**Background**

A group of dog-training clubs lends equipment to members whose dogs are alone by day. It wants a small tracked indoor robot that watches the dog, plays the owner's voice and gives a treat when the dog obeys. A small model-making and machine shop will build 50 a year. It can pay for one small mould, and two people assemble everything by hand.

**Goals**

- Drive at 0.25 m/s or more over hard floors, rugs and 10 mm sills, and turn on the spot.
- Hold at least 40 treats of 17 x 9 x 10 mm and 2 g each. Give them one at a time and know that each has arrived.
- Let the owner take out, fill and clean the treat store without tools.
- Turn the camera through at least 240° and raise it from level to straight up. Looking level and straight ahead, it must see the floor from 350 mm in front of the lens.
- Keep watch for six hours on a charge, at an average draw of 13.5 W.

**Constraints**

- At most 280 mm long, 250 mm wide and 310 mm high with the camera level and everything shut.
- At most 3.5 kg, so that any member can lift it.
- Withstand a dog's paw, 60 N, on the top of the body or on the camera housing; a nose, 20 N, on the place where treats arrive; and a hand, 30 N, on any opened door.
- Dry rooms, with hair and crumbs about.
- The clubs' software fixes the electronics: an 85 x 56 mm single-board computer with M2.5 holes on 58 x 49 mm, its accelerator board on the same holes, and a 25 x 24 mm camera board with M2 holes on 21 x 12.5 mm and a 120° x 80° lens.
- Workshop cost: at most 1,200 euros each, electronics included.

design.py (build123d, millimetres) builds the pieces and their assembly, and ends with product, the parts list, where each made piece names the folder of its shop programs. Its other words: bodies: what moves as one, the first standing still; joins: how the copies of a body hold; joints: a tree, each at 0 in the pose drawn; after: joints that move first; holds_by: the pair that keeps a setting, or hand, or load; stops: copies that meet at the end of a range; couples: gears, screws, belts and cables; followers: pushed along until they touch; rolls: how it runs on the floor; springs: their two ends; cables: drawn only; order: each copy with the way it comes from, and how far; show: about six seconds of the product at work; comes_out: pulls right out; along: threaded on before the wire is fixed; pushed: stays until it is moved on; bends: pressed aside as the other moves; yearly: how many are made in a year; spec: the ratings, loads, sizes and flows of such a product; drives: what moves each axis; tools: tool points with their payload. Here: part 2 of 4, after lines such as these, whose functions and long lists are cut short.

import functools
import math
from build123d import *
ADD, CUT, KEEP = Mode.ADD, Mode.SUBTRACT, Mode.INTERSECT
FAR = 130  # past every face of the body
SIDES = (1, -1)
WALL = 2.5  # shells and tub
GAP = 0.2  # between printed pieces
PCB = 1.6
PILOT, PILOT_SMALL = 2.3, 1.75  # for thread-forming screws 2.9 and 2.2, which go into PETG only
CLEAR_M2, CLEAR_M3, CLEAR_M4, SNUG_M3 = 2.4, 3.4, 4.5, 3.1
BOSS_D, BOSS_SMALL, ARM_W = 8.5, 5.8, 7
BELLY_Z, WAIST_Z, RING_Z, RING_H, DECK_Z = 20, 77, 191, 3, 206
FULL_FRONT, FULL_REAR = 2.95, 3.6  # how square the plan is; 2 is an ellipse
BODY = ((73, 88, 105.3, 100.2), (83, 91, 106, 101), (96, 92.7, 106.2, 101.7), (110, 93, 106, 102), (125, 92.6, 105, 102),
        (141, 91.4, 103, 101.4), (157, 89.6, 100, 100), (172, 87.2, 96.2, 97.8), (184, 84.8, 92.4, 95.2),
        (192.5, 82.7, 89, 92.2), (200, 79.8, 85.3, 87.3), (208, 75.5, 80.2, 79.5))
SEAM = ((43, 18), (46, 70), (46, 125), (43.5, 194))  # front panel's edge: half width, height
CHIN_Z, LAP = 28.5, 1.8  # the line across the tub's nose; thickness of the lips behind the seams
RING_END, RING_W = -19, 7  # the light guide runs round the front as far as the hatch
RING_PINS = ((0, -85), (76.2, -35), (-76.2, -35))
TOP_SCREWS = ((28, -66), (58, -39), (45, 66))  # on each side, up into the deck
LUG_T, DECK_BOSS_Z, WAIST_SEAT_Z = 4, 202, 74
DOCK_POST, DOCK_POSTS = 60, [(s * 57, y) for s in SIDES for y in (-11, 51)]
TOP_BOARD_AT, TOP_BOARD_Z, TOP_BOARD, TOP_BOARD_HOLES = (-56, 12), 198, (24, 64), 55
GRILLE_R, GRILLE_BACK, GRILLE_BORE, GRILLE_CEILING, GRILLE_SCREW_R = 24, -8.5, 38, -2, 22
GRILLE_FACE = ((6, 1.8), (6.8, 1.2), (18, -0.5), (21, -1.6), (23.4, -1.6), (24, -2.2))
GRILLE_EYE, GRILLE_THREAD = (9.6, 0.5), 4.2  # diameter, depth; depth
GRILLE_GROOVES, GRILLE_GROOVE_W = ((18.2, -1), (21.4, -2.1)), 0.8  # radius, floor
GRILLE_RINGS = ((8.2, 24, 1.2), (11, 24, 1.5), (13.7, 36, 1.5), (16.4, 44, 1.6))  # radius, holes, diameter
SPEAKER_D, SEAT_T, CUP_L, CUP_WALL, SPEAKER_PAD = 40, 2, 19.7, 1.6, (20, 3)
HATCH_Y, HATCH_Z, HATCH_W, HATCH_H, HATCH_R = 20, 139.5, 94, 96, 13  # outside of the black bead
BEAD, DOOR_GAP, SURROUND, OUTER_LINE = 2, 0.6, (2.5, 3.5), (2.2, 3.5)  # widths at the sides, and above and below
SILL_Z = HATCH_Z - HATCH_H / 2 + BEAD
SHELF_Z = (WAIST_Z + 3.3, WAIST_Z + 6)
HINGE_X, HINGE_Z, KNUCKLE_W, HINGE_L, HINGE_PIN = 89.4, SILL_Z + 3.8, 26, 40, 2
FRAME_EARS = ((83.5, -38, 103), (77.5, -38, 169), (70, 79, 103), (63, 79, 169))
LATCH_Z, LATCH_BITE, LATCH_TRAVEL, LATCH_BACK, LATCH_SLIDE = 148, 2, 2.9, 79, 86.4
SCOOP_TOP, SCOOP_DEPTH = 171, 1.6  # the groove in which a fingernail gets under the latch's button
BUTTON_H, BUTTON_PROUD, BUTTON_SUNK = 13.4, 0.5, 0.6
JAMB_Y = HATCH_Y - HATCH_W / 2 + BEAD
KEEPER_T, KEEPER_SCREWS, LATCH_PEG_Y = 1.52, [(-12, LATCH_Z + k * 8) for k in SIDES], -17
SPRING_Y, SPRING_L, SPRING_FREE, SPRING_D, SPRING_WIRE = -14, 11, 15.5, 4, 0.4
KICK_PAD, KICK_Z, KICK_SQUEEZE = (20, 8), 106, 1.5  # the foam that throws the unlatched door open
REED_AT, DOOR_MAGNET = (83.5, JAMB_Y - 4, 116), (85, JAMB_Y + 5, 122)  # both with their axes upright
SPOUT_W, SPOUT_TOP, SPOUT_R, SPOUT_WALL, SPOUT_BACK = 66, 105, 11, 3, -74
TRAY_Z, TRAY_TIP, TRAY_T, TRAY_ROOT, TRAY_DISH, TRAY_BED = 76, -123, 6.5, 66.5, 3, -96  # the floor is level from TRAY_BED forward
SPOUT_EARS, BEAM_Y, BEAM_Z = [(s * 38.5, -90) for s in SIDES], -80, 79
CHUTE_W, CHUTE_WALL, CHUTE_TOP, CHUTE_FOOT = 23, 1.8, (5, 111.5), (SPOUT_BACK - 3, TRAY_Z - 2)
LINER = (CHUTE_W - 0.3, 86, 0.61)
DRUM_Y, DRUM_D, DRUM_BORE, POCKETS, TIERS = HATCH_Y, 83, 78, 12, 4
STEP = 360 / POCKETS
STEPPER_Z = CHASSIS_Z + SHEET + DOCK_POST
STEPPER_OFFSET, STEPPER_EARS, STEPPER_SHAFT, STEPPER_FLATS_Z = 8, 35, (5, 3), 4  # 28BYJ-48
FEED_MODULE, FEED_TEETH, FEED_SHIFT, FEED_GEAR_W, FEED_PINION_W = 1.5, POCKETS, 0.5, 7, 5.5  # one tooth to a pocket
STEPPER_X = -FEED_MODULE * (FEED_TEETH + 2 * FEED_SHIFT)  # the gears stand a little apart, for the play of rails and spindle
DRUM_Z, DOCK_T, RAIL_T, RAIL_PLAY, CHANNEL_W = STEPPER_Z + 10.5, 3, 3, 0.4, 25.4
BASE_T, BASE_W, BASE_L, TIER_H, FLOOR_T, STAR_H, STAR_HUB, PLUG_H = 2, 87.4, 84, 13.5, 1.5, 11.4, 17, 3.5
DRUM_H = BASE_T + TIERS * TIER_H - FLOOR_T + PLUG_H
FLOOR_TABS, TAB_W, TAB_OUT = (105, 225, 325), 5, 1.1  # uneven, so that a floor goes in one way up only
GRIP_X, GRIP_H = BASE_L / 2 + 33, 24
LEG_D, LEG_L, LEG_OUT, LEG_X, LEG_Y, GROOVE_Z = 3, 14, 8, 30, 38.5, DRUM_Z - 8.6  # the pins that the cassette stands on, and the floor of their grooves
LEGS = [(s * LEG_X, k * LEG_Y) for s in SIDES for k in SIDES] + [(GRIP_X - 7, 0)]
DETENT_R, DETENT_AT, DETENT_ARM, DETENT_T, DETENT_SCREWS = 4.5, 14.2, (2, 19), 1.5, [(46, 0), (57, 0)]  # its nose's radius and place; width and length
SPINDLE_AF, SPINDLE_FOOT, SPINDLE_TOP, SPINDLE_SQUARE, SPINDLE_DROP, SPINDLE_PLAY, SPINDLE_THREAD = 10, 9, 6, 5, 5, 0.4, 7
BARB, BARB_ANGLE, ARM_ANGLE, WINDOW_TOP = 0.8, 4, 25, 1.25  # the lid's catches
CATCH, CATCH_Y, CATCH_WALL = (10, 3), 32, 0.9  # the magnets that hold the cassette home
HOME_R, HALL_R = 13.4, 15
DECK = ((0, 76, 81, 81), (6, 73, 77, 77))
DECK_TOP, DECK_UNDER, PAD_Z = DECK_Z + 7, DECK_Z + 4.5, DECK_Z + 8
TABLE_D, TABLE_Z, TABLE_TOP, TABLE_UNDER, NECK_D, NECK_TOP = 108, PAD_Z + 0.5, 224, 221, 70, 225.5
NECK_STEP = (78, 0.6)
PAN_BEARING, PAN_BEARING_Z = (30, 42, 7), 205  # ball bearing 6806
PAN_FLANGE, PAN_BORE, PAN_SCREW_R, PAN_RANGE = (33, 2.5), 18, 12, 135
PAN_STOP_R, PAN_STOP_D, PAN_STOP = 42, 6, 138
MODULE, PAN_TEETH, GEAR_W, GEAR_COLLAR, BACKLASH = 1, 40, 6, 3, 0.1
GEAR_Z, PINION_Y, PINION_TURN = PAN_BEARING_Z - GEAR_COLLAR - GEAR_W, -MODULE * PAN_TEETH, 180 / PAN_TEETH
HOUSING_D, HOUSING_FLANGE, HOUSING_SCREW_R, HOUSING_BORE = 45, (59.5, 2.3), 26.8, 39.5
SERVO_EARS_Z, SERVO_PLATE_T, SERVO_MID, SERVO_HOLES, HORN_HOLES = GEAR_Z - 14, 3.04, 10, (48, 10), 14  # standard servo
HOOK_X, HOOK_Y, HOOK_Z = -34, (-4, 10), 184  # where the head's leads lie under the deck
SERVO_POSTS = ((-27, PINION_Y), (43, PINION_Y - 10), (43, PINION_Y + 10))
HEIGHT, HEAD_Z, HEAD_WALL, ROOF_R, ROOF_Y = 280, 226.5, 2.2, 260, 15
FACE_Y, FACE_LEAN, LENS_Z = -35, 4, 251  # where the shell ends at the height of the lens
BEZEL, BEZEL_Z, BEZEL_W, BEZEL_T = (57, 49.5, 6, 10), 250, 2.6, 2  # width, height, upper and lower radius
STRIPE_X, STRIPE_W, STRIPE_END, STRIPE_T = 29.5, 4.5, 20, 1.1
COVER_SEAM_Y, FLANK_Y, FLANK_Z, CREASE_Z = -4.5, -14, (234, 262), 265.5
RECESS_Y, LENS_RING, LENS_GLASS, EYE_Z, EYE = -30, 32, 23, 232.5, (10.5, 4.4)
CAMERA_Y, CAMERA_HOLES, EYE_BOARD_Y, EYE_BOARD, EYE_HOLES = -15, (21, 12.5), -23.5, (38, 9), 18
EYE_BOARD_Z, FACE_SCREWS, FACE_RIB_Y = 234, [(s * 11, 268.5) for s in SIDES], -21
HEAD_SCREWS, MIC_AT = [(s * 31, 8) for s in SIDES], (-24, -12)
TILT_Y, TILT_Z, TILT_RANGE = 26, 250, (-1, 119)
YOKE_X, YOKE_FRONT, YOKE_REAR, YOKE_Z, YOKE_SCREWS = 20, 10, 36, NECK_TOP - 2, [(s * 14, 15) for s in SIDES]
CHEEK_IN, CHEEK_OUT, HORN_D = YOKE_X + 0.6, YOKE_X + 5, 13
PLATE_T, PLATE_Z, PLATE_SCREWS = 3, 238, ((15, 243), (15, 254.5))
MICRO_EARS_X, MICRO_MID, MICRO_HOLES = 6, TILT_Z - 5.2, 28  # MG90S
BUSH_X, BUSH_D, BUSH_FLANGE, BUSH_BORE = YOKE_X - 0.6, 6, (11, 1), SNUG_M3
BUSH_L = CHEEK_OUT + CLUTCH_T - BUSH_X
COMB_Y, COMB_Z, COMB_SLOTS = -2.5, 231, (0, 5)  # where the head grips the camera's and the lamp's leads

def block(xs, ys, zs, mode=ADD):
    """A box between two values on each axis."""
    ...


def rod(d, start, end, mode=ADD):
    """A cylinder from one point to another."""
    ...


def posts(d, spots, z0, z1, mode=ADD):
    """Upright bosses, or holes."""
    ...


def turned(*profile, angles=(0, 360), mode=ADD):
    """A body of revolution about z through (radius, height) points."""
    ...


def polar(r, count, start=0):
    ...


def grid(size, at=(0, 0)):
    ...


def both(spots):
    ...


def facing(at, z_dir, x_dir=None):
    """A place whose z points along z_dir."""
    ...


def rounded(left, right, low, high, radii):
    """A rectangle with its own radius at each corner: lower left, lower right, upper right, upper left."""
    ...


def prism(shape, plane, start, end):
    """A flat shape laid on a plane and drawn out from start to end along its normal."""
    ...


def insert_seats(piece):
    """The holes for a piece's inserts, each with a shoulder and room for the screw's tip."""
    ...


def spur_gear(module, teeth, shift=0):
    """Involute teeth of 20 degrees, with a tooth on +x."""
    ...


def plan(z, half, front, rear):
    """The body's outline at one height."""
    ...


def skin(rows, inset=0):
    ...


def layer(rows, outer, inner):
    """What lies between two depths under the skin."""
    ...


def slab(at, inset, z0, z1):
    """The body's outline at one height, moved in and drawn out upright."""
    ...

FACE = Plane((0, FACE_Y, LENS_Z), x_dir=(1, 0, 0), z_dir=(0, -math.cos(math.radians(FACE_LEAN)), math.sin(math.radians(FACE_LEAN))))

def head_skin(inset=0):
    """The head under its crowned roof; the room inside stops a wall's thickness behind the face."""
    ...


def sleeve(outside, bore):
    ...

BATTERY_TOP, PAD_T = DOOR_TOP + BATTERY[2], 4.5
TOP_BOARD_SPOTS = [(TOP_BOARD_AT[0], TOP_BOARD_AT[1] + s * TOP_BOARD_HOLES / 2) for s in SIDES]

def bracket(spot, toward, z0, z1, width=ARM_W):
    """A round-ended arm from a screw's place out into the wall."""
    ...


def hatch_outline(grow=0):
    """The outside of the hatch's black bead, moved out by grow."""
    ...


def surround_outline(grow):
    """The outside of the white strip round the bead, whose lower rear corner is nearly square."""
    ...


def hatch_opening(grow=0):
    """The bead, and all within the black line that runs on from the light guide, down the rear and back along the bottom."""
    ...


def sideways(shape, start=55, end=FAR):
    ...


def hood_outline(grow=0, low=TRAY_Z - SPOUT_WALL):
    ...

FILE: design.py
def ring(outer, inner, z0, z1):
    """A band round the front of the body, at the light guide's height."""
    at = RING_Z + RING_H / 2
    add(slab(at, outer, z0, z1))
    add(slab(at, inner, z0, z1), mode=CUT)
    block((-FAR, FAR), (RING_END - GAP, FAR), (z0, z1), CUT)


def make_light_guide():
    with BuildPart() as part:
        ring(0, RING_W, 0, RING_H)
        posts(2.9, RING_PINS, 0, RING_H, CUT)
    return part.part


def make_grille():
    """A shallow dome with a ringed eye, four rings of holes and a twice grooved rim; the holes are round."""
    with BuildPart() as part:
        turned((0, GRILLE_FACE[0][1]), *GRILLE_FACE, (GRILLE_R, GRILLE_BACK + 0.4), (GRILLE_R - 0.4, GRILLE_BACK),
               (GRILLE_BORE / 2, GRILLE_BACK), (GRILLE_BORE / 2, GRILLE_CEILING), (0, GRILLE_CEILING))
        posts(GRILLE_EYE[0], [(0, 0)], GRILLE_FACE[0][1] - GRILLE_EYE[1], 3, CUT)
        for r, floor in GRILLE_GROOVES:
            inner, outer = r - GRILLE_GROOVE_W / 2, r + GRILLE_GROOVE_W / 2
            turned((inner, floor), (outer, floor), (outer, 0), (inner, 0), mode=CUT)
        for r, count, d in GRILLE_RINGS:
            posts(d, polar(r, count), GRILLE_CEILING, 3, CUT)
        posts(2, polar(GRILLE_SCREW_R, 2, 90), GRILLE_BACK, GRILLE_BACK + GRILLE_THREAD, CUT)
        posts(1.6, polar(GRILLE_SCREW_R, 2, 90), GRILLE_BACK, GRILLE_BACK + GRILLE_THREAD + 0.8, CUT)
    return part.part


def make_speaker_cup():
    """Centres a 40 mm speaker, presses it to the shell's seat through a foam pad, and closes the air behind it."""
    r, screws = SPEAKER_D / 2, polar(GRILLE_SCREW_R, 2, 90)
    with BuildPart() as part:
        turned((0, -CUP_L), (r + 0.5, -CUP_L), (r + 0.5, -6), (r + 2.5, -4), (r + 2.5, 0), (0, 0))
        posts(BOSS_SMALL, screws, -CUP_L, 0)
        turned((0, CUP_WALL - CUP_L), (r - 1.5, CUP_WALL - CUP_L), (r - 1.5, -2.7), (r + 0.15, -2.7), (r + 0.15, -0.3), (r + 0.4, 0), (0, 0), mode=CUT)
        posts(CLEAR_M2, screws, -CUP_L, 0, CUT)
        posts(3, [(0, -14)], -CUP_L, 0, CUT)
    return part.part


def make_speaker_pad():
    """Drawn free; the speaker's magnet squeezes it by 30%."""
    with BuildPart() as part:
        posts(SPEAKER_PAD[0], [(0, 0)], 0, SPEAKER_PAD[1])
    return part.part


# Hatch

def along_hinge(d, y0, y1, mode=ADD):
    rod(d, (HINGE_X, y0, HINGE_Z), (HINGE_X, y1, HINGE_Z), mode)


KNUCKLE = (HATCH_Y - KNUCKLE_W / 2, HATCH_Y + KNUCKLE_W / 2)
HINGE_LUGS = ((HATCH_Y - HINGE_L / 2, KNUCKLE[0] - 0.3), (KNUCKLE[1] + 0.3, HATCH_Y + HINGE_L / 2))
HEEL_L, HEEL_W, HEEL_T, HEEL_SET, DOOR_SWING, STRIKE_X = 12, 10, 8, 2.5, 3.5, 84.3
HEELS = ((HINGE_LUGS[0][1] - HEEL_W, HINGE_LUGS[0][1]), (HINGE_LUGS[1][0], HINGE_LUGS[1][0] + HEEL_W))
SILL_BAR = (HINGE_X - HEEL_L - 1.5, HINGE_X - HEEL_T - 0.8)


def button_outline(grow=0, travel=0):
    half = BUTTON_H / 2 + grow
    return rounded(JAMB_Y - 2.8 - grow, JAMB_Y + 4.2 + grow + travel, LATCH_Z - half, LATCH_Z + half, [2.5 + grow] * 4)


def make_hatch_frame():
    """Shows as the two black lines round the hatch; behind the wall it carries the hinge, the strike and the reed switch."""
    flange_low, flange_top = SHELF_Z[1] + GAP, RING_Z + RING_H - GAP
    bar, cheeks = SILL_BAR, (HEELS[0][0] - 5.3, HEELS[1][1] + 5.3)
    with BuildPart() as part:
        add(sideways(rounded(JAMB_Y - 9.5, JAMB_Y + HATCH_W + 6, flange_low, flange_top, (10, 8, 14, 0))))
        add(skin(BODY, 2 * WALL), mode=CUT)
        # The sill's beam, which takes a hand's weight on the open door up into both jambs
        add(sideways(rounded(JAMB_Y - 2 * BEAD, JAMB_Y + HATCH_W, flange_low, REED_AT[2] + 15, (8, 8, 0, 0))) - skin(BODY, 10))
        block((bar[0], FAR), cheeks, (flange_low, SILL_Z))
        for x, y, z in FRAME_EARS:
            way = math.copysign(1, HATCH_Y - y)
            block((x - 2, x), (y - way * 3, y + way * 8), (z - 3.5, z + 3.5))
            block((x - 2, FAR), (y + way * 4, y + way * 8), (z - 3.5, z + 3.5))
        block((STRIKE_X, FAR), (JAMB_Y - 6, JAMB_Y), (LATCH_Z - 7, LATCH_Z + 7))
        block((REED_AT[0] - 1.5, FAR), (REED_AT[1] - 3.5, JAMB_Y), (REED_AT[2], REED_AT[2] + 15))
        add(skin(BODY, WALL + 0.1), mode=KEEP)
        add(layer(BODY, -0.1, 3.5) & (sideways(hatch_opening(-0.1)) - sideways(surround_outline(0.1))))
        add(layer(BODY, -0.15, 3.6) & sideways(hatch_outline()))
        add(sideways(button_outline(0.6)) - skin(BODY, SCOOP_DEPTH), mode=CUT)
        block((0, FAR), (-FAR, FAR), (flange_top, 300), CUT)
        block((0, FAR), (-FAR, RING_END + 0.1), (RING_Z - GAP, 300), CUT)
        lintel = Solid.make_box(FAR, 2 * FAR, 10, Plane((0, -FAR, HATCH_Z + HATCH_H / 2 - BEAD - 2))) & skin(BODY, WALL + 0.05)
        add(sideways(hatch_outline(-BEAD)) - lintel, mode=CUT)
        with BuildSketch(Plane.XY.offset(LATCH_Z)):  # the ramp that leads the latch in, behind its button
            Polygon((STRIKE_X + 1.7, JAMB_Y), (STRIKE_X + 5.1, JAMB_Y - 1.6), (STRIKE_X + 5.1, JAMB_Y), align=None)
        extrude(amount=4.5, both=True, mode=CUT)
        # The bead's lower front corner is sunk for the door's swing, and closed behind
        along_hinge(2 * DOOR_SWING + 0.4, JAMB_Y + 3.2, HATCH_Y, CUT)
        add(sideways(hatch_outline(0.1), HINGE_X) & Solid.make_box(FAR, 30, 9, Plane((0, JAMB_Y - BEAD, SILL_Z + 0.1))), mode=CUT)
        block((HINGE_X - 6, HINGE_X - DOOR_SWING - 0.4), (JAMB_Y - 2, JAMB_Y + 13), (SILL_Z - 2, SILL_Z + 12))
        block((HINGE_X - 6, HINGE_X - 1.5), (JAMB_Y - 2, JAMB_Y - 0.5), (SILL_Z - 2, SILL_Z + 12))
        # Knuckle, and the bar that the door's heels meet when it lies open
        along_hinge(4.8, *KNUCKLE)
        block((bar[0], HINGE_X + 0.3), KNUCKLE, (SILL_Z - 1, HINGE_Z))
        block(bar, cheeks, (SILL_Z, HINGE_Z + HEEL_T + 5))
        for y0, y1 in HEELS:
            block((bar[0], HINGE_X - HEEL_SET + 0.4), (y0 - 0.3, y1 + 0.3), (flange_low, HINGE_Z + HEEL_T), CUT)
        along_hinge(HINGE_PIN + GAP, *KNUCKLE, CUT)
        along_hinge(HINGE_PIN + 0.3, -FAR, 0, CUT)
        posts(4.1, [REED_AT[:2]], REED_AT[2], REED_AT[2] + 15, CUT)
        block((REED_AT[0] - 4, REED_AT[0]), (REED_AT[1] - 2.05, REED_AT[1] + 2.05), (REED_AT[2], REED_AT[2] + 15), CUT)
        for x, y, z in FRAME_EARS:
            rod(CLEAR_M2, (x - 2, y, z), (x, y, z), CUT)
    return part.part


def make_hatch_surround():
    """The white strip between the two black lines."""
    with BuildPart() as part:
        add(sideways(surround_outline(-0.05)))
        add(sideways(hatch_outline(0.1)), mode=CUT)
        block((0, FAR), (-FAR, RING_END + 0.1), (0, HEIGHT), CUT)
        add(layer(BODY, 0, WALL), mode=KEEP)
    return part.part


def make_hatch_door():
    edge, spring_end = JAMB_Y + DOOR_GAP, SPRING_Y + SPRING_L
    with BuildPart() as part:
        w, h, r = HATCH_W / 2 - BEAD - DOOR_GAP, HATCH_H / 2 - BEAD - DOOR_GAP, HATCH_R - BEAD - DOOR_GAP
        add(sideways(rounded(HATCH_Y - w, HATCH_Y + w, HATCH_Z - h, HATCH_Z + h, (r + 3.4, r, r, r))))
        add(skin(BODY, WALL), mode=CUT)
        # Latch housing, magnet boss, the foot for the kick pad, the rib that keeps the cassette home, and stiffening ribs
        block((SILL_BAR[1] + PAD_T - KICK_SQUEEZE, FAR), (HATCH_Y - KICK_PAD[0] / 2, HATCH_Y + KICK_PAD[0] / 2), (KICK_Z - KICK_PAD[1] / 2, KICK_Z + KICK_PAD[1] / 2))
        block((GRIP_X + 0.6, FAR), (DRUM_Y - 1.5, DRUM_Y + 1.5), (DRUM_Z + 4, DRUM_Z + GRIP_H - 4))
        block((LATCH_BACK - GAP, FAR), (edge, spring_end + 2.5), (LATCH_Z - 6.2, LATCH_Z + 6.2))
        for y, z in KEEPER_SCREWS:
            rod(BOSS_SMALL, (LATCH_BACK - GAP, y, z), (FAR, y, z))
        bracket(DOOR_MAGNET[:2], (FAR, DOOR_MAGNET[1]), DOOR_MAGNET[2] - 1.5, DOOR_MAGNET[2] + 3, 8.5)
        for y0, y1 in HEELS:
            add(Solid.make_box(FAR, y1 - y0, 40, Plane((0, y0, HINGE_Z))) - skin(BODY, 2 * WALL))
        add(skin(BODY), mode=KEEP)
        # The lower edge is round about the hinge, and notched for the knuckle
        swing = Solid.make_cylinder(DOOR_SWING, 2 * FAR, Plane((HINGE_X, -FAR, HINGE_Z), z_dir=(0, 1, 0)))
        add(Solid.make_box(10, 2 * FAR, 10, Plane((HINGE_X, -FAR, HINGE_Z - 10))) - swing, mode=CUT)
        for y0, y1 in HINGE_LUGS:
            along_hinge(4.8, y0, y1)
        for y0, y1 in HEELS:
            block((HINGE_X - HEEL_T, HINGE_X - HEEL_SET), (y0, y1), (HINGE_Z - HEEL_L, HINGE_Z + 2))
            block((HINGE_X - HEEL_T, HINGE_X + 1), (y0, y1), (HINGE_Z, HINGE_Z + 12))
        along_hinge(5.3, KNUCKLE[0] - 0.3, KNUCKLE[1] + 0.3, CUT)
        add(sideways(rounded(KNUCKLE[0] - 0.3, KNUCKLE[1] + 0.3, SILL_Z, HINGE_Z + 0.8, (0, 0, 0, 0))), mode=CUT)
        along_hinge(HINGE_PIN + 0.1, -FAR, HINGE_LUGS[1][1] + 0.3, CUT)
        block((LATCH_BACK - 1, LATCH_SLIDE), (JAMB_Y, spring_end), (LATCH_Z - 4.3, LATCH_Z + 4.3), CUT)
        block((LATCH_BACK, FAR), (JAMB_Y, LATCH_STEM[1] + LATCH_TRAVEL + GAP), (LATCH_Z - 3.3, LATCH_Z + 3.3), CUT)
        add(sideways(button_outline(0.3, LATCH_TRAVEL)) - skin(BODY, BUTTON_SUNK + 0.3), mode=CUT)
        insert_seats("Hatch door")
        posts(6.1, [DOOR_MAGNET[:2]], DOOR_MAGNET[2], DOOR_MAGNET[2] + 3, CUT)
    return part.part


def make_kick_pad():
    """Drawn free; the shut door squeezes it by a third."""
    with BuildPart() as part:
        with BuildSketch():
            RectangleRounded(*KICK_PAD, 1)
        extrude(amount=PAD_T)
    return part.part


LATCH_STEM = (JAMB_Y + DOOR_GAP + 0.05, JAMB_Y + DOOR_GAP + 2.25)


def make_latch_button():
    """Slides toward the rear in a shallow pocket of the door."""
    with BuildPart() as part:
        add(layer(BODY, -BUTTON_PROUD, BUTTON_SUNK) & sideways(button_outline()))
        add(sideways(rounded(*LATCH_STEM, LATCH_Z - 3, LATCH_Z + 3, (0, 0, 0, 0)), STRIKE_X - 1.2) & skin(BODY))
    return part.part


def make_latch():
    """A bolt with a bevel of 25 degrees, which the spring pushes behind the strike; the button's stem is glued into it."""
    edge = JAMB_Y + DOOR_GAP
    with BuildPart() as part:
        with BuildSketch(Plane.XY.offset(LATCH_Z - 4)):
            Polygon((LATCH_BACK, SPRING_Y + 3), (LATCH_BACK, JAMB_Y + GAP), (STRIKE_X - 0.6, JAMB_Y - LATCH_BITE), (STRIKE_X - GAP, JAMB_Y - LATCH_BITE),
                    (STRIKE_X - GAP, edge), (LATCH_SLIDE - GAP, edge), (LATCH_SLIDE - GAP, SPRING_Y + 3), align=None)
        extrude(amount=8, dir=(0, 0, 1))
        block((STRIKE_X - 1.2, LATCH_SLIDE), (edge, LATCH_STEM[1] + 0.05), (LATCH_Z - 3.05, LATCH_Z + 3.05), CUT)
        block((LATCH_BACK, LATCH_SLIDE), (SPRING_Y, SPRING_Y + 3), (LATCH_Z - 2.2, LATCH_Z + 2.2), CUT)
        rod(3, (LATCH_BACK - GAP - KEEPER_T, LATCH_PEG_Y, LATCH_Z), (LATCH_BACK, LATCH_PEG_Y, LATCH_Z))
    return part.part


def make_latch_keeper():
    """Covers the latch and its spring; the slot ends the latch's travel both ways."""
    with BuildPart() as part:
        with BuildSketch():
            add(rounded(JAMB_Y + 2, SPRING_Y + SPRING_L + 2.5, -11.5, 11.5, (4, 4, 4, 4)))
            with Locations((LATCH_PEG_Y + LATCH_TRAVEL / 2, 0)):
                SlotOverall(3 + LATCH_TRAVEL, 3.3, mode=CUT)
            with Locations(*[(y, z - LATCH_Z) for y, z in KEEPER_SCREWS]):
                Circle(CLEAR_M2 / 2, mode=CUT)
        extrude(amount=KEEPER_T)
    return part.part


def make_latch_spring():
    return sleeve(((SPRING_D / 2, 0), (SPRING_D / 2, SPRING_L)), SPRING_D - 2 * SPRING_WIRE)


# Dispenser

SLOPE = Vector(0, *CHUTE_TOP) - Vector(0, *CHUTE_FOOT)
ON_CHUTE = facing((0, *CHUTE_TOP), Vector(1, 0, 0).cross(SLOPE), (1, 0, 0))  # at the top of the chute's floor, with y up the slope


def make_spout():
    """Tray, hood and roofed chute in one, so that the treats meet no seam and no crumb falls on the boards."""
    bed, (top_y, top_z), (foot_y, foot_z), half = TRAY_Z - TRAY_DISH, CHUTE_TOP, CHUTE_FOOT, CHUTE_W / 2
    under, mouth, eaves, inside = bed - 2, DRUM_Z - DOCK_T - 0.3, DRUM_Y - RAIL - RAIL_T, SPOUT_W / 2 - SPOUT_WALL
    with BuildPart() as part:
        add(prism(hood_outline(low=under), Plane.XZ, -SPOUT_BACK, FAR) & slab(TRAY_Z + 15, -0.7, under, SPOUT_TOP))
        with BuildSketch(Plane.YZ):
            Polygon((-100, TRAY_Z), (TRAY_TIP, TRAY_Z), (TRAY_TIP, TRAY_Z - TRAY_T + 0.6), (TRAY_TIP + 0.6, TRAY_Z - TRAY_T),
                    (-107.5, TRAY_ROOT + 1), (-106.5, TRAY_ROOT), (-100, TRAY_ROOT), align=None)
        tray = extrude(amount=SPOUT_W / 2, both=True, mode=Mode.PRIVATE) & prism(rounded(-SPOUT_W / 2, SPOUT_W / 2, TRAY_TIP, -90, (9, 9, 0, 0)), Plane.XY, 0, FAR)
        add(tray.chamfer(0.8, None, [edge for edge in tray.faces().sort_by(Axis.Z)[-1].edges() if edge.center().Y < -101]))
        with BuildSketch(Plane.YZ):  # the chute
            Polygon((SPOUT_BACK - 1, under), (SPOUT_BACK - 1, foot_z + 26), (eaves, mouth), (top_y, mouth), (top_y, top_z - 2.8), (SPOUT_BACK, under + 1.4),
                    (SPOUT_BACK, under), align=None)
        extrude(amount=half + CHUTE_WALL, both=True)
        add(prism(hood_outline(-SPOUT_WALL, foot_z), Plane.XZ, 2 - SPOUT_BACK, -TRAY_TIP - 12), mode=CUT)
        add(prism(hood_outline(0.8 - SPOUT_WALL, TRAY_Z), Plane.XZ, 90, FAR) - slab(TRAY_Z + 15, 0, TRAY_Z, SPOUT_TOP), mode=CUT)  # the step in the hood's mouth
        with BuildSketch(Plane.YZ):  # the dish, which falls from the chute's foot to the tray
            Polygon(CHUTE_FOOT, (foot_y, TRAY_Z), (TRAY_TIP, TRAY_Z), (TRAY_TIP, bed), (TRAY_BED, bed), align=None)
        dish = extrude(amount=inside, both=True, mode=Mode.PRIVATE)
        add(dish & prism(rounded(-inside, inside, TRAY_TIP + SPOUT_WALL, foot_y, (6, 6, 0, 0)), Plane.XY, 0, FAR), mode=CUT)
        with BuildSketch(Plane.YZ):
            Polygon(CHUTE_FOOT, CHUTE_TOP, (top_y, mouth), (eaves + 2, mouth), (eaves + 2, mouth - 1.3), (foot_y, foot_z + 23), align=None)
        extrude(amount=half, both=True, mode=CUT)
        with Locations(ON_CHUTE):  # the liner lies flush in the floor, with its lower edge against a step
            block((-half, half), (-LINER[1], 2), (-LINER[2], 0), CUT)
        block((-half - 2, half + 2), (DRUM_Y - LEG_Y - 2.2, DRUM_Y - LEG_Y + 2.2), (GROOVE_Z, mouth), CUT)  # the cassette's legs pass here
        for s, (x, y) in zip(SIDES, SPOUT_EARS):  # ears, and sockets for the infrared beam
            bracket((x, y), (s * (SPOUT_W / 2 + 0.6), y), TRAY_Z - SPOUT_WALL, TRAY_Z)
            rod(6.5, (s * (SPOUT_W / 2 - 1), BEAM_Y, BEAM_Z), (s * (SPOUT_W / 2 + 1.5), BEAM_Y, BEAM_Z))
        posts(CLEAR_M3, SPOUT_EARS, under, TRAY_Z, CUT)
        rod(3.2, (-FAR, BEAM_Y, BEAM_Z), (FAR, BEAM_Y, BEAM_Z), CUT)
    return part.part

def make_chute_liner():
    """Non-stick sheet in the chute's floor, on which a treat slides from rest; on the printed slope it could stick."""
    with BuildPart() as part:
        with BuildSketch():
            RectangleRounded(*LINER[:2], 1)
        extrude(amount=LINER[2])
    return part.part


RAIL = BASE_W / 2 + RAIL_PLAY  # from the drum's middle to the face of each rail
STEPPER_SPOTS = [(STEPPER_X - STEPPER_OFFSET, DRUM_Y + s * STEPPER_EARS / 2) for s in SIDES]


def catch_holders(way, middle, z):
    """Two slots that take the catch magnets from above, a thin wall behind the face where cassette and dock meet."""
    (d, t), face = CATCH, -BASE_L / 2
    for y in (middle - CATCH_Y, middle + CATCH_Y):
        block((face, face + way * (t + 2.6)), (y - d / 2 - 1.6, y + d / 2 + 1.6), (z, z + BASE_T + d + 0.5))
        block((face + way * CATCH_WALL, face + way * (CATCH_WALL + t + 0.25)), (y - d / 2 - GAP, y + d / 2 + GAP), (z + BASE_T, z + 2 * d), CUT)


def make_dock():
    """The cassette slides in under two lipped rails, with its gear in the channel and its legs in the grooves, until the magnets click it home."""
    under, back, front, lip, half = DRUM_Z - DOCK_T, -BASE_L / 2, 72, DRUM_Z + BASE_T + 0.5, RAIL + RAIL_T
    flare, wide = front - 12, CHANNEL_W / 2
    with BuildPart() as part:
        add(prism(rounded(-62, front, DRUM_Y - half, DRUM_Y + half, (6, 2, 2, 6)), Plane.XY, under, DRUM_Z))
        with BuildSketch(Plane.XZ.offset(-DRUM_Y)):  # the rails, whose mouth opens by 2 upward and downward
            Polygon((back, DRUM_Z), (front - 2, DRUM_Z), (front - 2, lip + 3.5), (flare, lip + 2), (back, lip + 2), align=None)
        extrude(amount=half, both=True)
        block((back, front), (DRUM_Y - RAIL + 2.2, DRUM_Y + RAIL - 2.2), (DRUM_Z, lip + 4), CUT)
        block((back - 3, back), (DRUM_Y - half, DRUM_Y + half), (DRUM_Z, lip + 2))
        # The channel for the gears, whose floor pilots the stepper, and the grooves for the legs
        block((STEPPER_X - wide - 2, front), (DRUM_Y - wide - 2, DRUM_Y + wide + 2), (STEPPER_Z, under))
        for y in (DRUM_Y - LEG_Y, DRUM_Y + LEG_Y):
            block((-58, front), (y - 3.8, y + 3.8), (STEPPER_Z, under))
        posts(9, DOCK_POSTS + STEPPER_SPOTS, STEPPER_Z, under)
        with BuildSketch(Plane.XZ.offset(-DRUM_Y)):
            Polygon((back, DRUM_Z), (flare + 2, DRUM_Z), (front, DRUM_Z - 2), (front, lip + 2.4), (flare, lip), (back, lip), align=None)
        extrude(amount=RAIL, both=True, mode=CUT)
        catch_holders(-1, DRUM_Y, DRUM_Z)
        add(prism(rounded(STEPPER_X - wide, front, DRUM_Y - wide, DRUM_Y + wide, (wide - 0.25, 0, 0, wide - 0.25)), Plane.XY, GROOVE_Z, DRUM_Z), mode=CUT)
        for y in (DRUM_Y - LEG_Y, DRUM_Y + LEG_Y):
            block((-LEG_X - 3, front), (y - 2.2, y + 2.2), (GROOVE_Z, DRUM_Z), CUT)
        posts(9.3, [(STEPPER_X, DRUM_Y)], STEPPER_Z, DRUM_Z, CUT)
        block((-CHUTE_W / 2, CHUTE_W / 2), (DRUM_Y - LEG_Y - 2.2, CHUTE_TOP[0] - 2), (under, DRUM_Z), CUT)
        block((-CHUTE_W / 2 - 2.2, CHUTE_W / 2 + 2.2), (-FAR, CHUTE_TOP[0] + 0.3), (STEPPER_Z, under), CUT)
        posts(CLEAR_M3, DOCK_POSTS, STEPPER_Z, DRUM_Z, CUT)
        posts(6.4, DOCK_POSTS, STEPPER_Z + 5, DRUM_Z, CUT)
        posts(PILOT, STEPPER_SPOTS, STEPPER_Z, DRUM_Z - 1, CUT)
        # The Hall switch's pocket and lead
        block((-2.3, 2.3), (DRUM_Y, DRUM_Y + HALL_R + 2.4), (DRUM_Z - 2, DRUM_Z), CUT)
        block((-2.3, 2.3), (DRUM_Y + HALL_R + 2.4, DRUM_Y + 30), (under, DRUM_Z), CUT)
    return part.part


def outlet():
    """The hole under one pocket, toward -y."""
    reach, half = DRUM_BORE, math.radians(STEP / 2 + 2)
    with BuildSketch() as shape:
        Polygon((0, 0), (-reach * math.sin(half), -reach * math.cos(half)), (reach * math.sin(half), -reach * math.cos(half)), align=None)
        Circle(STAR_HUB, mode=CUT)
    return shape.sketch


def floor_z(tier):
    """The underside of the loose floor below a tier, above the cassette's base."""
    return BASE_T + tier * TIER_H - FLOOR_T


def make_cassette_case():
    with BuildPart() as part:
        with BuildSketch():
            Rectangle(BASE_L, BASE_W)
            chamfer(vertices(), 4)
            with Locations((GRIP_X, 0)):
                Rectangle(36, 24, align=(Align.MAX, Align.CENTER))
        extrude(amount=BASE_T)
        posts(DRUM_D, [(0, 0)], 0, DRUM_H)
        block((GRIP_X - 3, GRIP_X), (-12, 12), (0, GRIP_H))
        block((DRUM_BORE / 2, GRIP_X), (-1.5, 1.5), (0, 16))
        catch_holders(1, 0, 0)
        posts(LEG_D + 2.8, LEGS, 0, LEG_L - LEG_OUT + 1.5)
        posts(LEG_D + 0.1, LEGS, 0, LEG_L - LEG_OUT, CUT)
        posts(7, DETENT_SCREWS, 0, 9)
        posts(PILOT, DETENT_SCREWS, 0, 8, CUT)
        posts(DRUM_BORE, [(0, 0)], BASE_T, DRUM_H, CUT)
        add(prism(outlet(), Plane.XY, 0, BASE_T) & Solid.make_cylinder(DRUM_BORE / 2, BASE_T), mode=CUT)
        posts(SPINDLE_FOOT + 0.3, [(0, 0)], 0, BASE_T, CUT)
        for tier in range(1, TIERS):  # each floor's tabs drop down their own grooves, which set its height and turn its hole one step on
            with BuildSketch(Plane.XY.offset(floor_z(tier))):
                with Locations(*[Rot(0, 0, angle - 90 + tier * STEP) for angle in FLOOR_TABS]), Locations((DRUM_BORE / 2, 0)):
                    Rectangle(2 * TAB_OUT, TAB_W + 0.6)
            extrude(amount=DRUM_H, mode=CUT)
        block((-FAR, FAR), (-3.4, 3.4), (DRUM_H - PLUG_H - 0.25, DRUM_H - WINDOW_TOP), CUT)
    return part.part


def make_detent():
    """A leaf under the cassette, drawn into the spindle's gear; its round nose drops between two teeth at every pocket. It lies turned one step."""
    width, length = DETENT_ARM
    inner = DETENT_AT - 1.5
    with BuildSketch() as tail:
        with Locations(Rot(0, 0, -STEP)):
            add(rounded(0, DETENT_SCREWS[1][0] + 4.5, 0.8 - CHANNEL_W / 2, 4.5, (0, 8, 4, 0)))
            with Locations(*DETENT_SCREWS):
                Circle(SNUG_M3 / 2, mode=CUT)
        add(rounded(inner, FAR, -FAR, -length, (0, 0, 0, 0)), mode=KEEP)
    with BuildPart() as part:
        with BuildSketch():
            with Locations((DETENT_AT, 0)):
                Circle(DETENT_R)
            add(rounded(inner + width, FAR, -FAR, FAR, (0, 0, 0, 0)), mode=CUT)
            add(rounded(inner, inner + width, -length, 0, (0, 0, 0, 0)))
            add(tail.sketch)
            fillet(vertices().sort_by_distance((inner + width, -length, 0))[0], 1)
        extrude(amount=DETENT_T)
    return part.part


def make_cassette_floor():
    with BuildPart() as part:
        with BuildSketch():
            Circle(DRUM_BORE / 2 - 0.3)
            with Locations(*[Rot(0, 0, angle - 90) for angle in FLOOR_TABS]), Locations((DRUM_BORE / 2 - 1, 0)):
                Rectangle(2 * (TAB_OUT + 0.75), TAB_W)
            add(outlet(), mode=CUT)
            Circle(SPINDLE_AF / 2 + 1.2, mode=CUT)
        extrude(amount=FLOOR_T)
    return part.part


def make_star_wheel():
    tip = DRUM_BORE / 2 - 0.5
    with BuildPart() as part:
        with BuildSketch():
            Circle(STAR_HUB)
            with PolarLocations((STAR_HUB + tip) / 2 - 0.5, POCKETS, STEP / 2):
                Rectangle(tip - STAR_HUB + 1, 1.35)
        extrude(amount=STAR_H)
        with BuildSketch(Plane.XY.offset(3)):
            Circle(STAR_HUB - 1.4)
            Circle(SPINDLE_AF / 2 + 2.8, mode=CUT)
        extrude(amount=STAR_H, mode=CUT)
        with BuildSketch():
            RegularPolygon(SPINDLE_AF / 2 + 0.15, 6, major_radius=False, rotation=STEP / 2)
        extrude(amount=STAR_H, mode=CUT)
        posts(4.3, [(0, HOME_R)], 0.8, 3, CUT)  # for the home magnet
    return part.part


SPINDLE_FOOT_END = ((SPINDLE_FOOT / 2, -SPINDLE_DROP), (SPINDLE_FOOT / 2, BASE_T), (6, BASE_T))
SPINDLE_TOP_END = ((SPINDLE_TOP / 2 - 0.8, DRUM_H), (SPINDLE_TOP / 2, DRUM_H - 0.8), (SPINDLE_TOP / 2, DRUM_H - PLUG_H - 0.3), (4.8, DRUM_H - PLUG_H - 0.3),
                   (6, DRUM_H - PLUG_H - 1.5))


def make_spindle():
    """Hexagon bar with a journal at each end, and below the cassette a square for its gear."""
    with BuildPart() as part:
        with BuildSketch(Plane.XY.offset(-SPINDLE_DROP)):
            RegularPolygon(SPINDLE_AF / 2, 6, major_radius=False)
        extrude(amount=SPINDLE_DROP + DRUM_H)
        turned((0, -SPINDLE_DROP), *SPINDLE_FOOT_END, *SPINDLE_TOP_END[::-1], (0, DRUM_H), mode=KEEP)
        with BuildSketch(Plane.XY.offset(-SPINDLE_DROP)):
            Circle(SPINDLE_FOOT)
            Rectangle(SPINDLE_SQUARE, SPINDLE_SQUARE, mode=CUT)
        extrude(amount=SPINDLE_DROP - SPINDLE_PLAY, mode=CUT)
        posts(3, [(0, 0)], -SPINDLE_DROP, SPINDLE_THREAD - SPINDLE_DROP, CUT)
        posts(2.5, [(0, 0)], -SPINDLE_DROP, SPINDLE_THREAD + 1 - SPINDLE_DROP, CUT)
    return part.part


GEAR_SQUARE, GEAR_RECESS = SPINDLE_SQUARE + 0.05, (8, FEED_GEAR_W + SPINDLE_PLAY - SPINDLE_DROP)
PINION_SLOT = (STEPPER_SHAFT[0] + 0.25, STEPPER_SHAFT[1] + 0.05, 0.8)  # its round corners centre the shaft


def make_spindle_gear():
    """The detent leaves a gap toward the stepper's pinion, which stops with a tooth toward it; the narrow tips lead them in if they are off."""
    with BuildPart() as part:
        extrude(spur_gear(FEED_MODULE, FEED_TEETH, FEED_SHIFT), FEED_GEAR_W, dir=(0, 0, 1))
        Box(GEAR_SQUARE, GEAR_SQUARE, 2 * FEED_GEAR_W, mode=CUT)
        posts(GEAR_RECESS[0], [(0, 0)], 0, GEAR_RECESS[1], CUT)
    return part.part


def make_stepper_pinion():
    """Its slot takes the 5 mm shaft of the 28BYJ-48, with flats 3 apart."""
    with BuildPart() as part:
        extrude(spur_gear(FEED_MODULE, FEED_TEETH, FEED_SHIFT), FEED_PINION_W, dir=(0, 0, 1))
        with BuildSketch():
            RectangleRounded(*PINION_SLOT)
        extrude(amount=FEED_PINION_W, mode=CUT)
    return part.part


def make_cassette_lid():
    """A plug with two sprung arms; their barbs drop into the windows of the case, and let go on ramps of 60 degrees."""
    bore, top, ramp = DRUM_BORE / 2, 1.6, -WINDOW_TOP - 0.05
    r = bore - GAP
    band = lambda inner, outer, low=-PLUG_H - 1, high=top + 1: ((inner, low), (outer, low), (outer, high), (inner, high))
    with BuildPart() as part:
        turned((0, top), (DRUM_D / 2, top), (DRUM_D / 2, 0), (r, 0), (r, 0.5 - PLUG_H), (r - 0.5, -PLUG_H), (r - 2, -PLUG_H), (r - 2, 0),
               (7, 0), (7, -PLUG_H), (SPINDLE_TOP / 2 + 0.15, -PLUG_H), (SPINDLE_TOP / 2 + 0.15, 0.4), (0, 0.4))
        turned(*band(bore, DRUM_D / 2 + 6, 0, top), angles=(12, 34))  # thumb tab
        for at in (0, 180):
            root, tip = at - ARM_ANGLE, at + BARB_ANGLE
            turned(*band(r - 3.4, DRUM_D), angles=(root, tip + 2), mode=CUT)
            turned(*band(r - 2.1, r - 0.1, -PLUG_H, top), angles=(root - 1, tip))
            turned((r - 1, -PLUG_H), (r - 0.2, -PLUG_H), (bore + BARB, ramp - 0.8), (bore + BARB, ramp - 0.45), (r - 0.2, ramp + 0.23), (r - 1, ramp + 0.23),
                   angles=(at - BARB_ANGLE, tip))
    return part.part


# Deck and pan joint

PAN_SCREWS, HOUSING_SCREWS = polar(PAN_SCREW_R, 3, 270), polar(HOUSING_SCREW_R, 3, 90)
PAN_FLANGE_Z = PAN_BEARING_Z + PAN_BEARING[2]


def make_deck():
    stop_angle = math.radians(PAN_STOP) + 2 * math.asin(PAN_STOP_D / 2 / PAN_STOP_R)
    rise, *top = DECK[1]
    with BuildPart() as part:
        add(Solid.make_loft([plan(DECK_Z + z, *sizes) for z, *sizes in DECK]))
        add(Solid.make_loft([plan(DECK_Z + rise, *[v - 3 for v in top]), plan(DECK_TOP, *[v - 4 for v in top])]))
        turned((0, DECK_TOP), (TABLE_D / 2 + 0.5, DECK_TOP), (TABLE_D / 2 - 1, PAD_Z), (0, PAD_Z))
        # Underside: spigot, ribs, bosses, the hook that keeps the head's leads off the cassette, and the pocket for the bearing's housing
        add(slab(DECK_Z, 4, DECK_Z - 2, DECK_Z))
        add(slab(DECK_Z, 4 + LAP, DECK_Z - 2, DECK_UNDER), mode=CUT)
        with BuildSketch(Plane.XY.offset(DECK_Z)):
            with PolarLocations(46, 6, 30):
                Rectangle(50, 2)
        extrude(amount=DECK_UNDER - DECK_Z)
        posts(HOUSING_D + 5, [(0, 0)], PAN_BEARING_Z + 0.3, DECK_UNDER)
        posts(BOSS_D, HOUSING_SCREWS, PAN_BEARING_Z, DECK_UNDER)
        posts(BOSS_D, both(TOP_SCREWS), DECK_BOSS_Z, DECK_UNDER)
        posts(BOSS_D, SERVO_POSTS, SERVO_EARS_Z + SERVO_PLATE_T, DECK_UNDER)
        posts(BOSS_D, TOP_BOARD_SPOTS, TOP_BOARD_Z + PCB, DECK_UNDER)
        for ys, top in (((HOOK_Y[0] - 4, HOOK_Y[0]), DECK_UNDER), (HOOK_Y, HOOK_Z), ((HOOK_Y[1], HOOK_Y[1] + 2), HOOK_Z + 6)):
            block((HOOK_X - 2.5, HOOK_X + 2.5), ys, (HOOK_Z - 2.2, top))
        r = HOUSING_D / 2 + 0.15
        turned((0, PAN_BEARING_Z), (r + 0.4, PAN_BEARING_Z), (r, PAN_BEARING_Z + 0.4), (r, PAN_FLANGE_Z), (HOUSING_BORE / 2, PAN_FLANGE_Z),
               (HOUSING_BORE / 2, PAD_Z), (0, PAD_Z), mode=CUT)
        insert_seats("Deck")
        posts(PAN_STOP_D, both([(PAN_STOP_R * math.sin(stop_angle), PAN_STOP_R * math.cos(stop_angle))]), PAD_Z, PAD_Z + 4)
        for x in (SEAM[-1][0], -SEAM[-1][0]):  # the front seams run on over the rim
            low, high = (Vector(x, -front * (1 - abs(x / half) ** FULL_FRONT) ** (1 / FULL_FRONT), DECK_Z + z) for z, half, front, _ in DECK)
            rod(0.7, low - (high - low) / 5, high + (high - low) / 5, CUT)
    return part.part


HOUSING_H = PAN_BEARING[2] - 0.1  # a little less than the bearing, so that the deck clamps its outer ring
HOUSING_OUTSIDE = ((HOUSING_D / 2 - 0.4, HOUSING_H), (HOUSING_D / 2, HOUSING_H - 0.4), (HOUSING_D / 2, 0), (HOUSING_FLANGE[0] / 2, 0), (HOUSING_FLANGE[0] / 2, -HOUSING_FLANGE[1]))
HOUSING_INSIDE = ((PAN_BEARING[1] / 2 + 0.4, HOUSING_H), (PAN_BEARING[1] / 2, HOUSING_H - 0.4), (PAN_BEARING[1] / 2, 0), (HOUSING_BORE / 2, 0), (HOUSING_BORE / 2, -HOUSING_FLANGE[1]))


def make_bearing_housing():
    """Its seat takes the 42 mm outer ring of the 6806 bearing."""
    with BuildPart() as part:
        turned(*HOUSING_OUTSIDE, *HOUSING_INSIDE[::-1])
        posts(SNUG_M3, HOUSING_SCREWS, -HOUSING_FLANGE[1], 0, CUT)
    return part.part


SERVO_SPOTS = grid(SERVO_HOLES, (SERVO_MID, PINION_Y))


def make_servo_plate():
    with BuildPart() as part:
        with BuildSketch():
            add(rounded(-33, 49, PINION_Y - 16, PINION_Y + 16, (12, 5, 5, 12)))
            with Locations((SERVO_MID, PINION_Y)):
                Rectangle(41, 20.6, mode=CUT)
            for d, spots in ((3, SERVO_SPOTS), (CLEAR_M3, SERVO_POSTS)):
                with Locations(*spots):
                    Circle(d / 2, mode=CUT)
        extrude(amount=SERVO_PLATE_T)
    return part.part


PAN_HUB_FOOT = GEAR_W  # above the gear's underside
PAN_HUB_SHOULDER = GEAR_W + GEAR_COLLAR + PAN_BEARING[2]
PAN_HUB_TOP = PAN_HUB_SHOULDER + PAN_FLANGE[1]
PAN_HUB = ((PAN_BEARING[0] / 2 - 0.5, PAN_HUB_FOOT), (PAN_BEARING[0] / 2, PAN_HUB_FOOT + 0.5), (PAN_BEARING[0] / 2, PAN_HUB_SHOULDER),
           (PAN_FLANGE[0] / 2, PAN_HUB_SHOULDER), (PAN_FLANGE[0] / 2, PAN_HUB_TOP - 0.5), (PAN_FLANGE[0] / 2 - 0.5, PAN_HUB_TOP))


def make_pan_hub():
    """Hollow for the head's leads; its seat takes the 30 mm bore of the 6806 bearing."""
    r = PAN_BORE / 2
    with BuildPart() as part:
        turned(*PAN_HUB, (r + 0.5, PAN_HUB_TOP), (r, PAN_HUB_TOP - 0.5), (r, PAN_HUB_FOOT + 0.5), (r + 0.5, PAN_HUB_FOOT))
        posts(SNUG_M3, PAN_SCREWS, 0, PAN_HUB_TOP, CUT)
    return part.part


GEAR_SEAT = PAN_BEARING[0] + 0.05


def make_pan_gear():
    """Its collar centres on the hub and clamps the bearing's inner ring."""
    top = GEAR_W + GEAR_COLLAR
    with BuildPart() as part:
        extrude(spur_gear(MODULE, PAN_TEETH), GEAR_W, dir=(0, 0, 1))
        posts(PAN_FLANGE[0], [(0, 0)], GEAR_W, top)
        turned((0, 0), (PAN_BORE / 2, 0), (PAN_BORE / 2, GEAR_W), (GEAR_SEAT / 2, GEAR_W), (GEAR_SEAT / 2, top - 0.3), (GEAR_SEAT / 2 + 0.3, top), (0, top), mode=CUT)
        posts(SNUG_M3, PAN_SCREWS, 0, GEAR_W, CUT)
    return part.part


HORN_SPOTS, HORN_PILOT = polar(HORN_HOLES / 2, 4, 45), 7


def make_pan_pinion():
    """Bolts to the servo's disc horn, four M3 on a 14 mm circle."""
    with BuildPart() as part:
        extrude(spur_gear(MODULE, PAN_TEETH), GEAR_W, dir=(0, 0, 1))
        posts(HORN_PILOT, [(0, 0)], 0, GEAR_W, CUT)
        posts(SNUG_M3, HORN_SPOTS, 0, GEAR_W, CUT)
    return part.part


def make_turntable():
    r, hub_top = TABLE_D / 2, GEAR_Z + PAN_HUB_TOP
    with BuildPart() as part:
        turned((0, TABLE_TOP), (r - 0.7, TABLE_TOP), (r, TABLE_TOP - 0.7), (r, TABLE_Z + 1.4), (r - 0.4, TABLE_Z + 1),
               (r - 3, TABLE_Z + 1), (r - 3, TABLE_Z), (r - 5, TABLE_Z), (r - 5, TABLE_UNDER), (19, TABLE_UNDER), (19, hub_top - 1.5), (PAN_FLANGE[0] / 2 + 0.5, hub_top - 1.5),
               (PAN_FLANGE[0] / 2 + 0.1, hub_top - 1.1), (PAN_FLANGE[0] / 2 + 0.1, hub_top), (0, hub_top))
        posts(NECK_STEP[0], [(0, 0)], TABLE_TOP, TABLE_TOP + NECK_STEP[1])
        posts(NECK_D, [(0, 0)], TABLE_TOP, NECK_TOP)
        # Stop pin, the yoke's pocket, the hollow that the head's tail swings through, and the way for the leads
        posts(PAN_STOP_D, [(0, PAN_STOP_R)], TABLE_Z + 0.5, TABLE_UNDER)
        rod(2 * (TILT_Z - TABLE_TOP - 0.1), (-FAR, TILT_Y, TILT_Z), (FAR, TILT_Y, TILT_Z), CUT)
        block((-YOKE_X - 0.1, YOKE_X + 0.1), (YOKE_FRONT - 0.1, YOKE_REAR + 0.1), (YOKE_Z, NECK_TOP), CUT)
        with BuildSketch(Plane.YZ):
            Polygon((-5, hub_top), (-5, hub_top + 3), (3, YOKE_Z), (YOKE_FRONT + 10, YOKE_Z), (YOKE_FRONT + 7, YOKE_Z - 4), (13, hub_top), align=None)
        extrude(amount=6, both=True, mode=CUT)
        insert_seats("Turntable")
        posts(CLEAR_M3, YOKE_SCREWS, TABLE_UNDER, YOKE_Z, CUT)
        posts(6.2, YOKE_SCREWS, PAD_Z - 2, TABLE_UNDER, CUT)
    return part.part


# Head and tilt joint

MICRO_SPOTS = [MICRO_MID + s * MICRO_HOLES / 2 for s in SIDES]


def along_tilt(d, x0, x1, mode=ADD):
    rod(d, (x0, TILT_Y, TILT_Z), (x1, TILT_Y, TILT_Z), mode)


def yoke_outline(low):
    return rounded(YOKE_FRONT, YOKE_REAR, low, TILT_Z + 13, (0, 0, 5, 9))


def make_yoke():
    """Stands on the turntable and takes the head's leads down its front. The tilt servo slides in from the left, its lead along a groove."""
    with BuildPart() as part:
        add(sideways(yoke_outline(YOKE_Z), -YOKE_X, YOKE_X))
        pocket, foot = (TILT_Y - 6.3, TILT_Y + 6.3), MICRO_MID - 16.4
        block((YOKE_X - PLATE_T, YOKE_X), (0, FAR), (PLATE_Z, HEIGHT), CUT)
        block((-10.3, YOKE_X), pocket, (foot, MICRO_MID + 11.6), CUT)
        block((MICRO_EARS_X, YOKE_X), pocket, (foot, MICRO_MID + 16.4), CUT)
        block((-6.5, 6.5), (YOKE_FRONT + 1.8, YOKE_FRONT + 8), (YOKE_Z, TILT_Z + 13), CUT)
        block((-6.5, 6.5), (YOKE_FRONT, YOKE_FRONT + 8), (TILT_Z + 1, TILT_Z + 13), CUT)
        block((-9, 2), (YOKE_FRONT + 6, TILT_Y + 3), (YOKE_Z, foot + 3), CUT)
        rod(PILOT_SMALL, (MICRO_EARS_X, TILT_Y, MICRO_SPOTS[0]), (MICRO_EARS_X - 5.5, TILT_Y, MICRO_SPOTS[0]), CUT)
        along_tilt(BUSH_D + 0.1, -YOKE_X, -BUSH_X, CUT)
        insert_seats("Yoke")
    return part.part


SINK_D = 6.7  # for an M3 countersunk head


def make_tilt_plate():
    """Closes the yoke's left side. It is the bearing of the servo's round horn, and takes the head's weight and knocks off the spline."""
    with BuildPart() as part:
        extrude(yoke_outline(PLATE_Z), PLATE_T, dir=(0, 0, 1))
        posts(HORN_D, [(TILT_Y, TILT_Z)], 0, PLATE_T, CUT)
        with Locations(*[(*spot, PLATE_T) for spot in PLATE_SCREWS]):
            CounterSinkHole(CLEAR_M3 / 2, SINK_D / 2, counter_sink_angle=90)
    return part.part


BUSH = ((BUSH_D / 2 - 0.3, 0), (BUSH_D / 2, 0.3), (BUSH_D / 2, BUSH_L), (BUSH_FLANGE[0] / 2, BUSH_L), (BUSH_FLANGE[0] / 2, BUSH_L + BUSH_FLANGE[1]))


def make_tilt_bush():
    """A cheek of the head turns on each. The left one squeezes a wave washer, and so the cheek against the horn: a clutch that slips at about 0.15 N m."""
    return sleeve(BUSH, BUSH_BORE)


def rear_of_head(grow):
    """What belongs to the rear cover: the roof behind the seam, and the flank panels that reach forward under it."""
    with BuildSketch() as shape:
        add(rounded(FLANK_Y - grow, 60, FLANK_Z[0] - grow, FLANK_Z[1] + grow, (7, 0, 0, 6)))
        add(rounded(COVER_SEAM_Y - grow, 60, FLANK_Z[1] - 1, HEIGHT + 5, (0, 0, 0, 0)))
    return sideways(shape.sketch, -60, 60)


def gilt(grow):
    """Where the bezel's two stripes lie on the roof: outside the cap, whose front is round."""
    inner = STRIPE_X - STRIPE_W - grow
    with BuildSketch() as shape:
        add(rounded(-STRIPE_X - grow, STRIPE_X + grow, FACE_Y - 5, STRIPE_END + 10 * grow, (0, 0, 0, 0)))
        with Locations((0, FACE_Y + 17)):
            Ellipse(inner, 17, mode=CUT)
            Rectangle(2 * inner, 60, align=(Align.CENTER, Align.MIN), mode=CUT)
    return prism(shape.sketch, Plane.XY, HEIGHT - 9, HEIGHT + 1)


def bezel_outline(grow=0):
    w, h, upper, lower = BEZEL
    mid = BEZEL_Z - LENS_Z
    return rounded(-w / 2 - grow, w / 2 + grow, mid - h / 2 - grow, mid + h / 2 + grow, [r + grow for r in (lower, lower, upper, upper)])


def ahead(shape, y0, y1):
    """A shape about the lens, drawn out along y."""
    return prism(shape, Plane((0, 0, LENS_Z), x_dir=(1, 0, 0), z_dir=(0, -1, 0)), -y1, -y0)


def yoke_slot():
    """The slot in floor and tail through which the head swings over its yoke."""
    block((-CHEEK_IN, CHEEK_IN), (YOKE_FRONT - 0.8, 60), (HEAD_Z - 1, TILT_Z), CUT)
    block((-CHEEK_IN, CHEEK_IN), (TILT_Y, 60), (TILT_Z, TILT_Z + 18.5), CUT)


def make_head_shell():
    floor = HEAD_Z + HEAD_WALL
    with BuildPart() as room:
        add(head_skin(HEAD_WALL))
        block((-17, 17), (FACE_RIB_Y, FACE_RIB_Y + 2), (FACE_SCREWS[0][1] - 3, HEIGHT), CUT)
        posts(9, HEAD_SCREWS, HEAD_Z, FLANK_Z[0], CUT)
    with BuildPart() as part:
        add(head_skin())
        add(room.part, mode=CUT)
        add(rear_of_head(GAP), mode=CUT)
        add(gilt(0.1) - head_skin(STRIPE_T), mode=CUT)
        add(ahead(bezel_outline(0.1 - BEZEL_W), -50, RECESS_Y + 2.5), mode=CUT)
        add(Solid.make_box(120, 0.5, FLANK_Z[0] - HEAD_Z - 1, Plane((-60, COVER_SEAM_Y, HEAD_Z + 1))) - head_skin(0.4), mode=CUT)  # the cover's seam runs on as a groove
        # Two cheeks carry the head, and a comb grips its leads
        with BuildSketch() as cheek:
            Polygon((0, floor - 1), (TILT_Y, floor - 1), (TILT_Y + 6.5, floor + 6), (TILT_Y + 6.5, TILT_Z), (TILT_Y, TILT_Z + 6.5), (TILT_Y - 19, TILT_Z + 6.5), align=None)
            with Locations((TILT_Y, TILT_Z)):
                Circle(6.5)
        for s in SIDES:
            add(sideways(cheek.sketch, s * CHEEK_IN, s * CHEEK_OUT))
        yoke_slot()
        along_tilt(BUSH_D + GAP, -CHEEK_OUT, CHEEK_OUT, CUT)
        block((COMB_SLOTS[0] - 3.5, COMB_SLOTS[1] + 3.5), (COMB_Y - 2.5, COMB_Y), (floor - 0.5, COMB_Z + 3))
        for x in COMB_SLOTS:
            block((x - 1.05, x + 1.05), (COMB_Y - 2.5, COMB_Y), (floor, COMB_Z + 3), CUT)
        posts(CLEAR_M2, HEAD_SCREWS, HEAD_Z, FLANK_Z[0], CUT)
        posts(5, HEAD_SCREWS, HEAD_Z, FLANK_Z[0] - 3, CUT)
        for x, z in FACE_SCREWS:
            rod(CLEAR_M2, (x, FACE_RIB_Y, z), (x, FACE_RIB_Y + 2, z), CUT)
        posts(11, [MIC_AT], floor - 0.5, floor + 4)
        posts(8, [MIC_AT], floor, floor + 4, CUT)
        posts(2, [MIC_AT], HEAD_Z, floor, CUT)
    return part.part


def make_head_cover():
    seat = FLANK_Z[0] - GAP
    with BuildPart() as part:
        add(rear_of_head(-GAP))
        add(head_skin(HEAD_WALL), mode=CUT)
        for x, y in HEAD_SCREWS:
            bracket((x, y), (2 * x, y), FLANK_Z[0] + GAP, seat + 9)
        add(head_skin(), mode=KEEP)
        posts(BOSS_SMALL, HEAD_SCREWS, seat, seat + 1)
        add(gilt(0.1) - head_skin(STRIPE_T), mode=CUT)
        add(Solid.make_box(120, 60, 0.6, Plane((-60, COVER_SEAM_Y, CREASE_Z))) - head_skin(0.4), mode=CUT)
        yoke_slot()
        insert_seats("Head cover")
    return part.part


def stripes(x_span, y_span):
    """A length of the gold strips that lie in the roof's grooves."""
    with BuildPart() as part:
        add((gilt(0) & head_skin(-GAP)) - head_skin(STRIPE_T - 0.1))
        block(x_span, y_span, (HEAD_Z, HEIGHT + 1), KEEP)
    return part.part


def make_left_stripe():
    return stripes((0, FAR), (COVER_SEAM_Y + GAP, FAR))


def make_right_stripe():
    return stripes((-FAR, 0), (COVER_SEAM_Y + GAP, FAR))


def make_bezel():
    """The rim of the face, with its stripes as far as the cover's seam."""
    on_roof = stripes((-FAR, FAR), (-FAR, COVER_SEAM_Y - GAP))
    with BuildPart() as part:
        add(prism(bezel_outline(), FACE, 0, BEZEL_T))
        fillet(part.faces().sort_by(Axis(FACE.origin, FACE.z_dir))[-1].edges(), 1.2)
        add(on_roof)
        add(ahead(bezel_outline(-BEZEL_W), -50, RECESS_Y + 2.5), mode=CUT)
    return part.part


CAMERA_SPOTS = grid(CAMERA_HOLES, (0, LENS_Z))
GLASS_Y, GLASS_T, EYE_T = RECESS_Y - 4, 1, 2


def eye_outline(grow=0):
    w, h = EYE[0] / 2 + grow, EYE[1] / 2 + grow
    return rounded(-w, w, EYE_Z - LENS_Z - h, EYE_Z - LENS_Z + h, [1.5 + grow] * 4)


def make_face_plate():
    """The sunk black face, with the stepped lens ring and the oblong window of the infrared lamp."""
    back, r, glass = RECESS_Y + 2, LENS_RING / 2, LENS_GLASS / 2 + 0.1
    with BuildPart() as lens_ring:
        turned((0, 0), (r, 0), (r, 5.2), (r - 0.6, 5.8), (r - 1.8, 5.8), (r - 2.3, 4.6), (glass + 1.4, 4.6), (glass + 1, 5.2), (0, 5.2))
    with BuildPart() as lens_bore:
        turned((0, -2), (7.3, -2), (7.3, 0.6), (5.5, 0.6), (5.5, 1.6), (glass - 1, 4), (glass, 4), (glass, 6), (0, 6))
    at_lens = facing((0, RECESS_Y, LENS_Z), (0, -1, 0))
    with BuildPart() as part:
        add(ahead(bezel_outline(-BEZEL_W - 0.1), -50, back))
        split(bisect_by=FACE.offset(-0.05), keep=Keep.BOTTOM)
        add(ahead(bezel_outline(-BEZEL_W - 1.3), -50, RECESS_Y), mode=CUT)
        add(at_lens * lens_ring.part)
        add(ahead(eye_outline(1.3), RECESS_Y - 2.5, RECESS_Y))
        for spots, end in ((CAMERA_SPOTS, CAMERA_Y), (FACE_SCREWS, FACE_RIB_Y), (both([(EYE_HOLES / 2, EYE_BOARD_Z)]), EYE_BOARD_Y)):
            for x, z in spots:
                rod(BOSS_SMALL, (x, back, z), (x, end, z))
        insert_seats("Face plate")
        add(at_lens * lens_bore.part, mode=CUT)
        add(ahead(eye_outline(0.1), RECESS_Y - 3, RECESS_Y - 0.5), mode=CUT)
        add(ahead(eye_outline(-0.6), RECESS_Y - 1, back), mode=CUT)
    return part.part


def make_lens_window():
    with BuildPart() as part:
        posts(LENS_GLASS, [(0, 0)], 0, GLASS_T)
    return part.part


def make_lamp_window():
    with BuildPart() as part:
        with BuildSketch():
            RectangleRounded(*EYE, 1.5)
        extrude(amount=EYE_T)
    return part.part
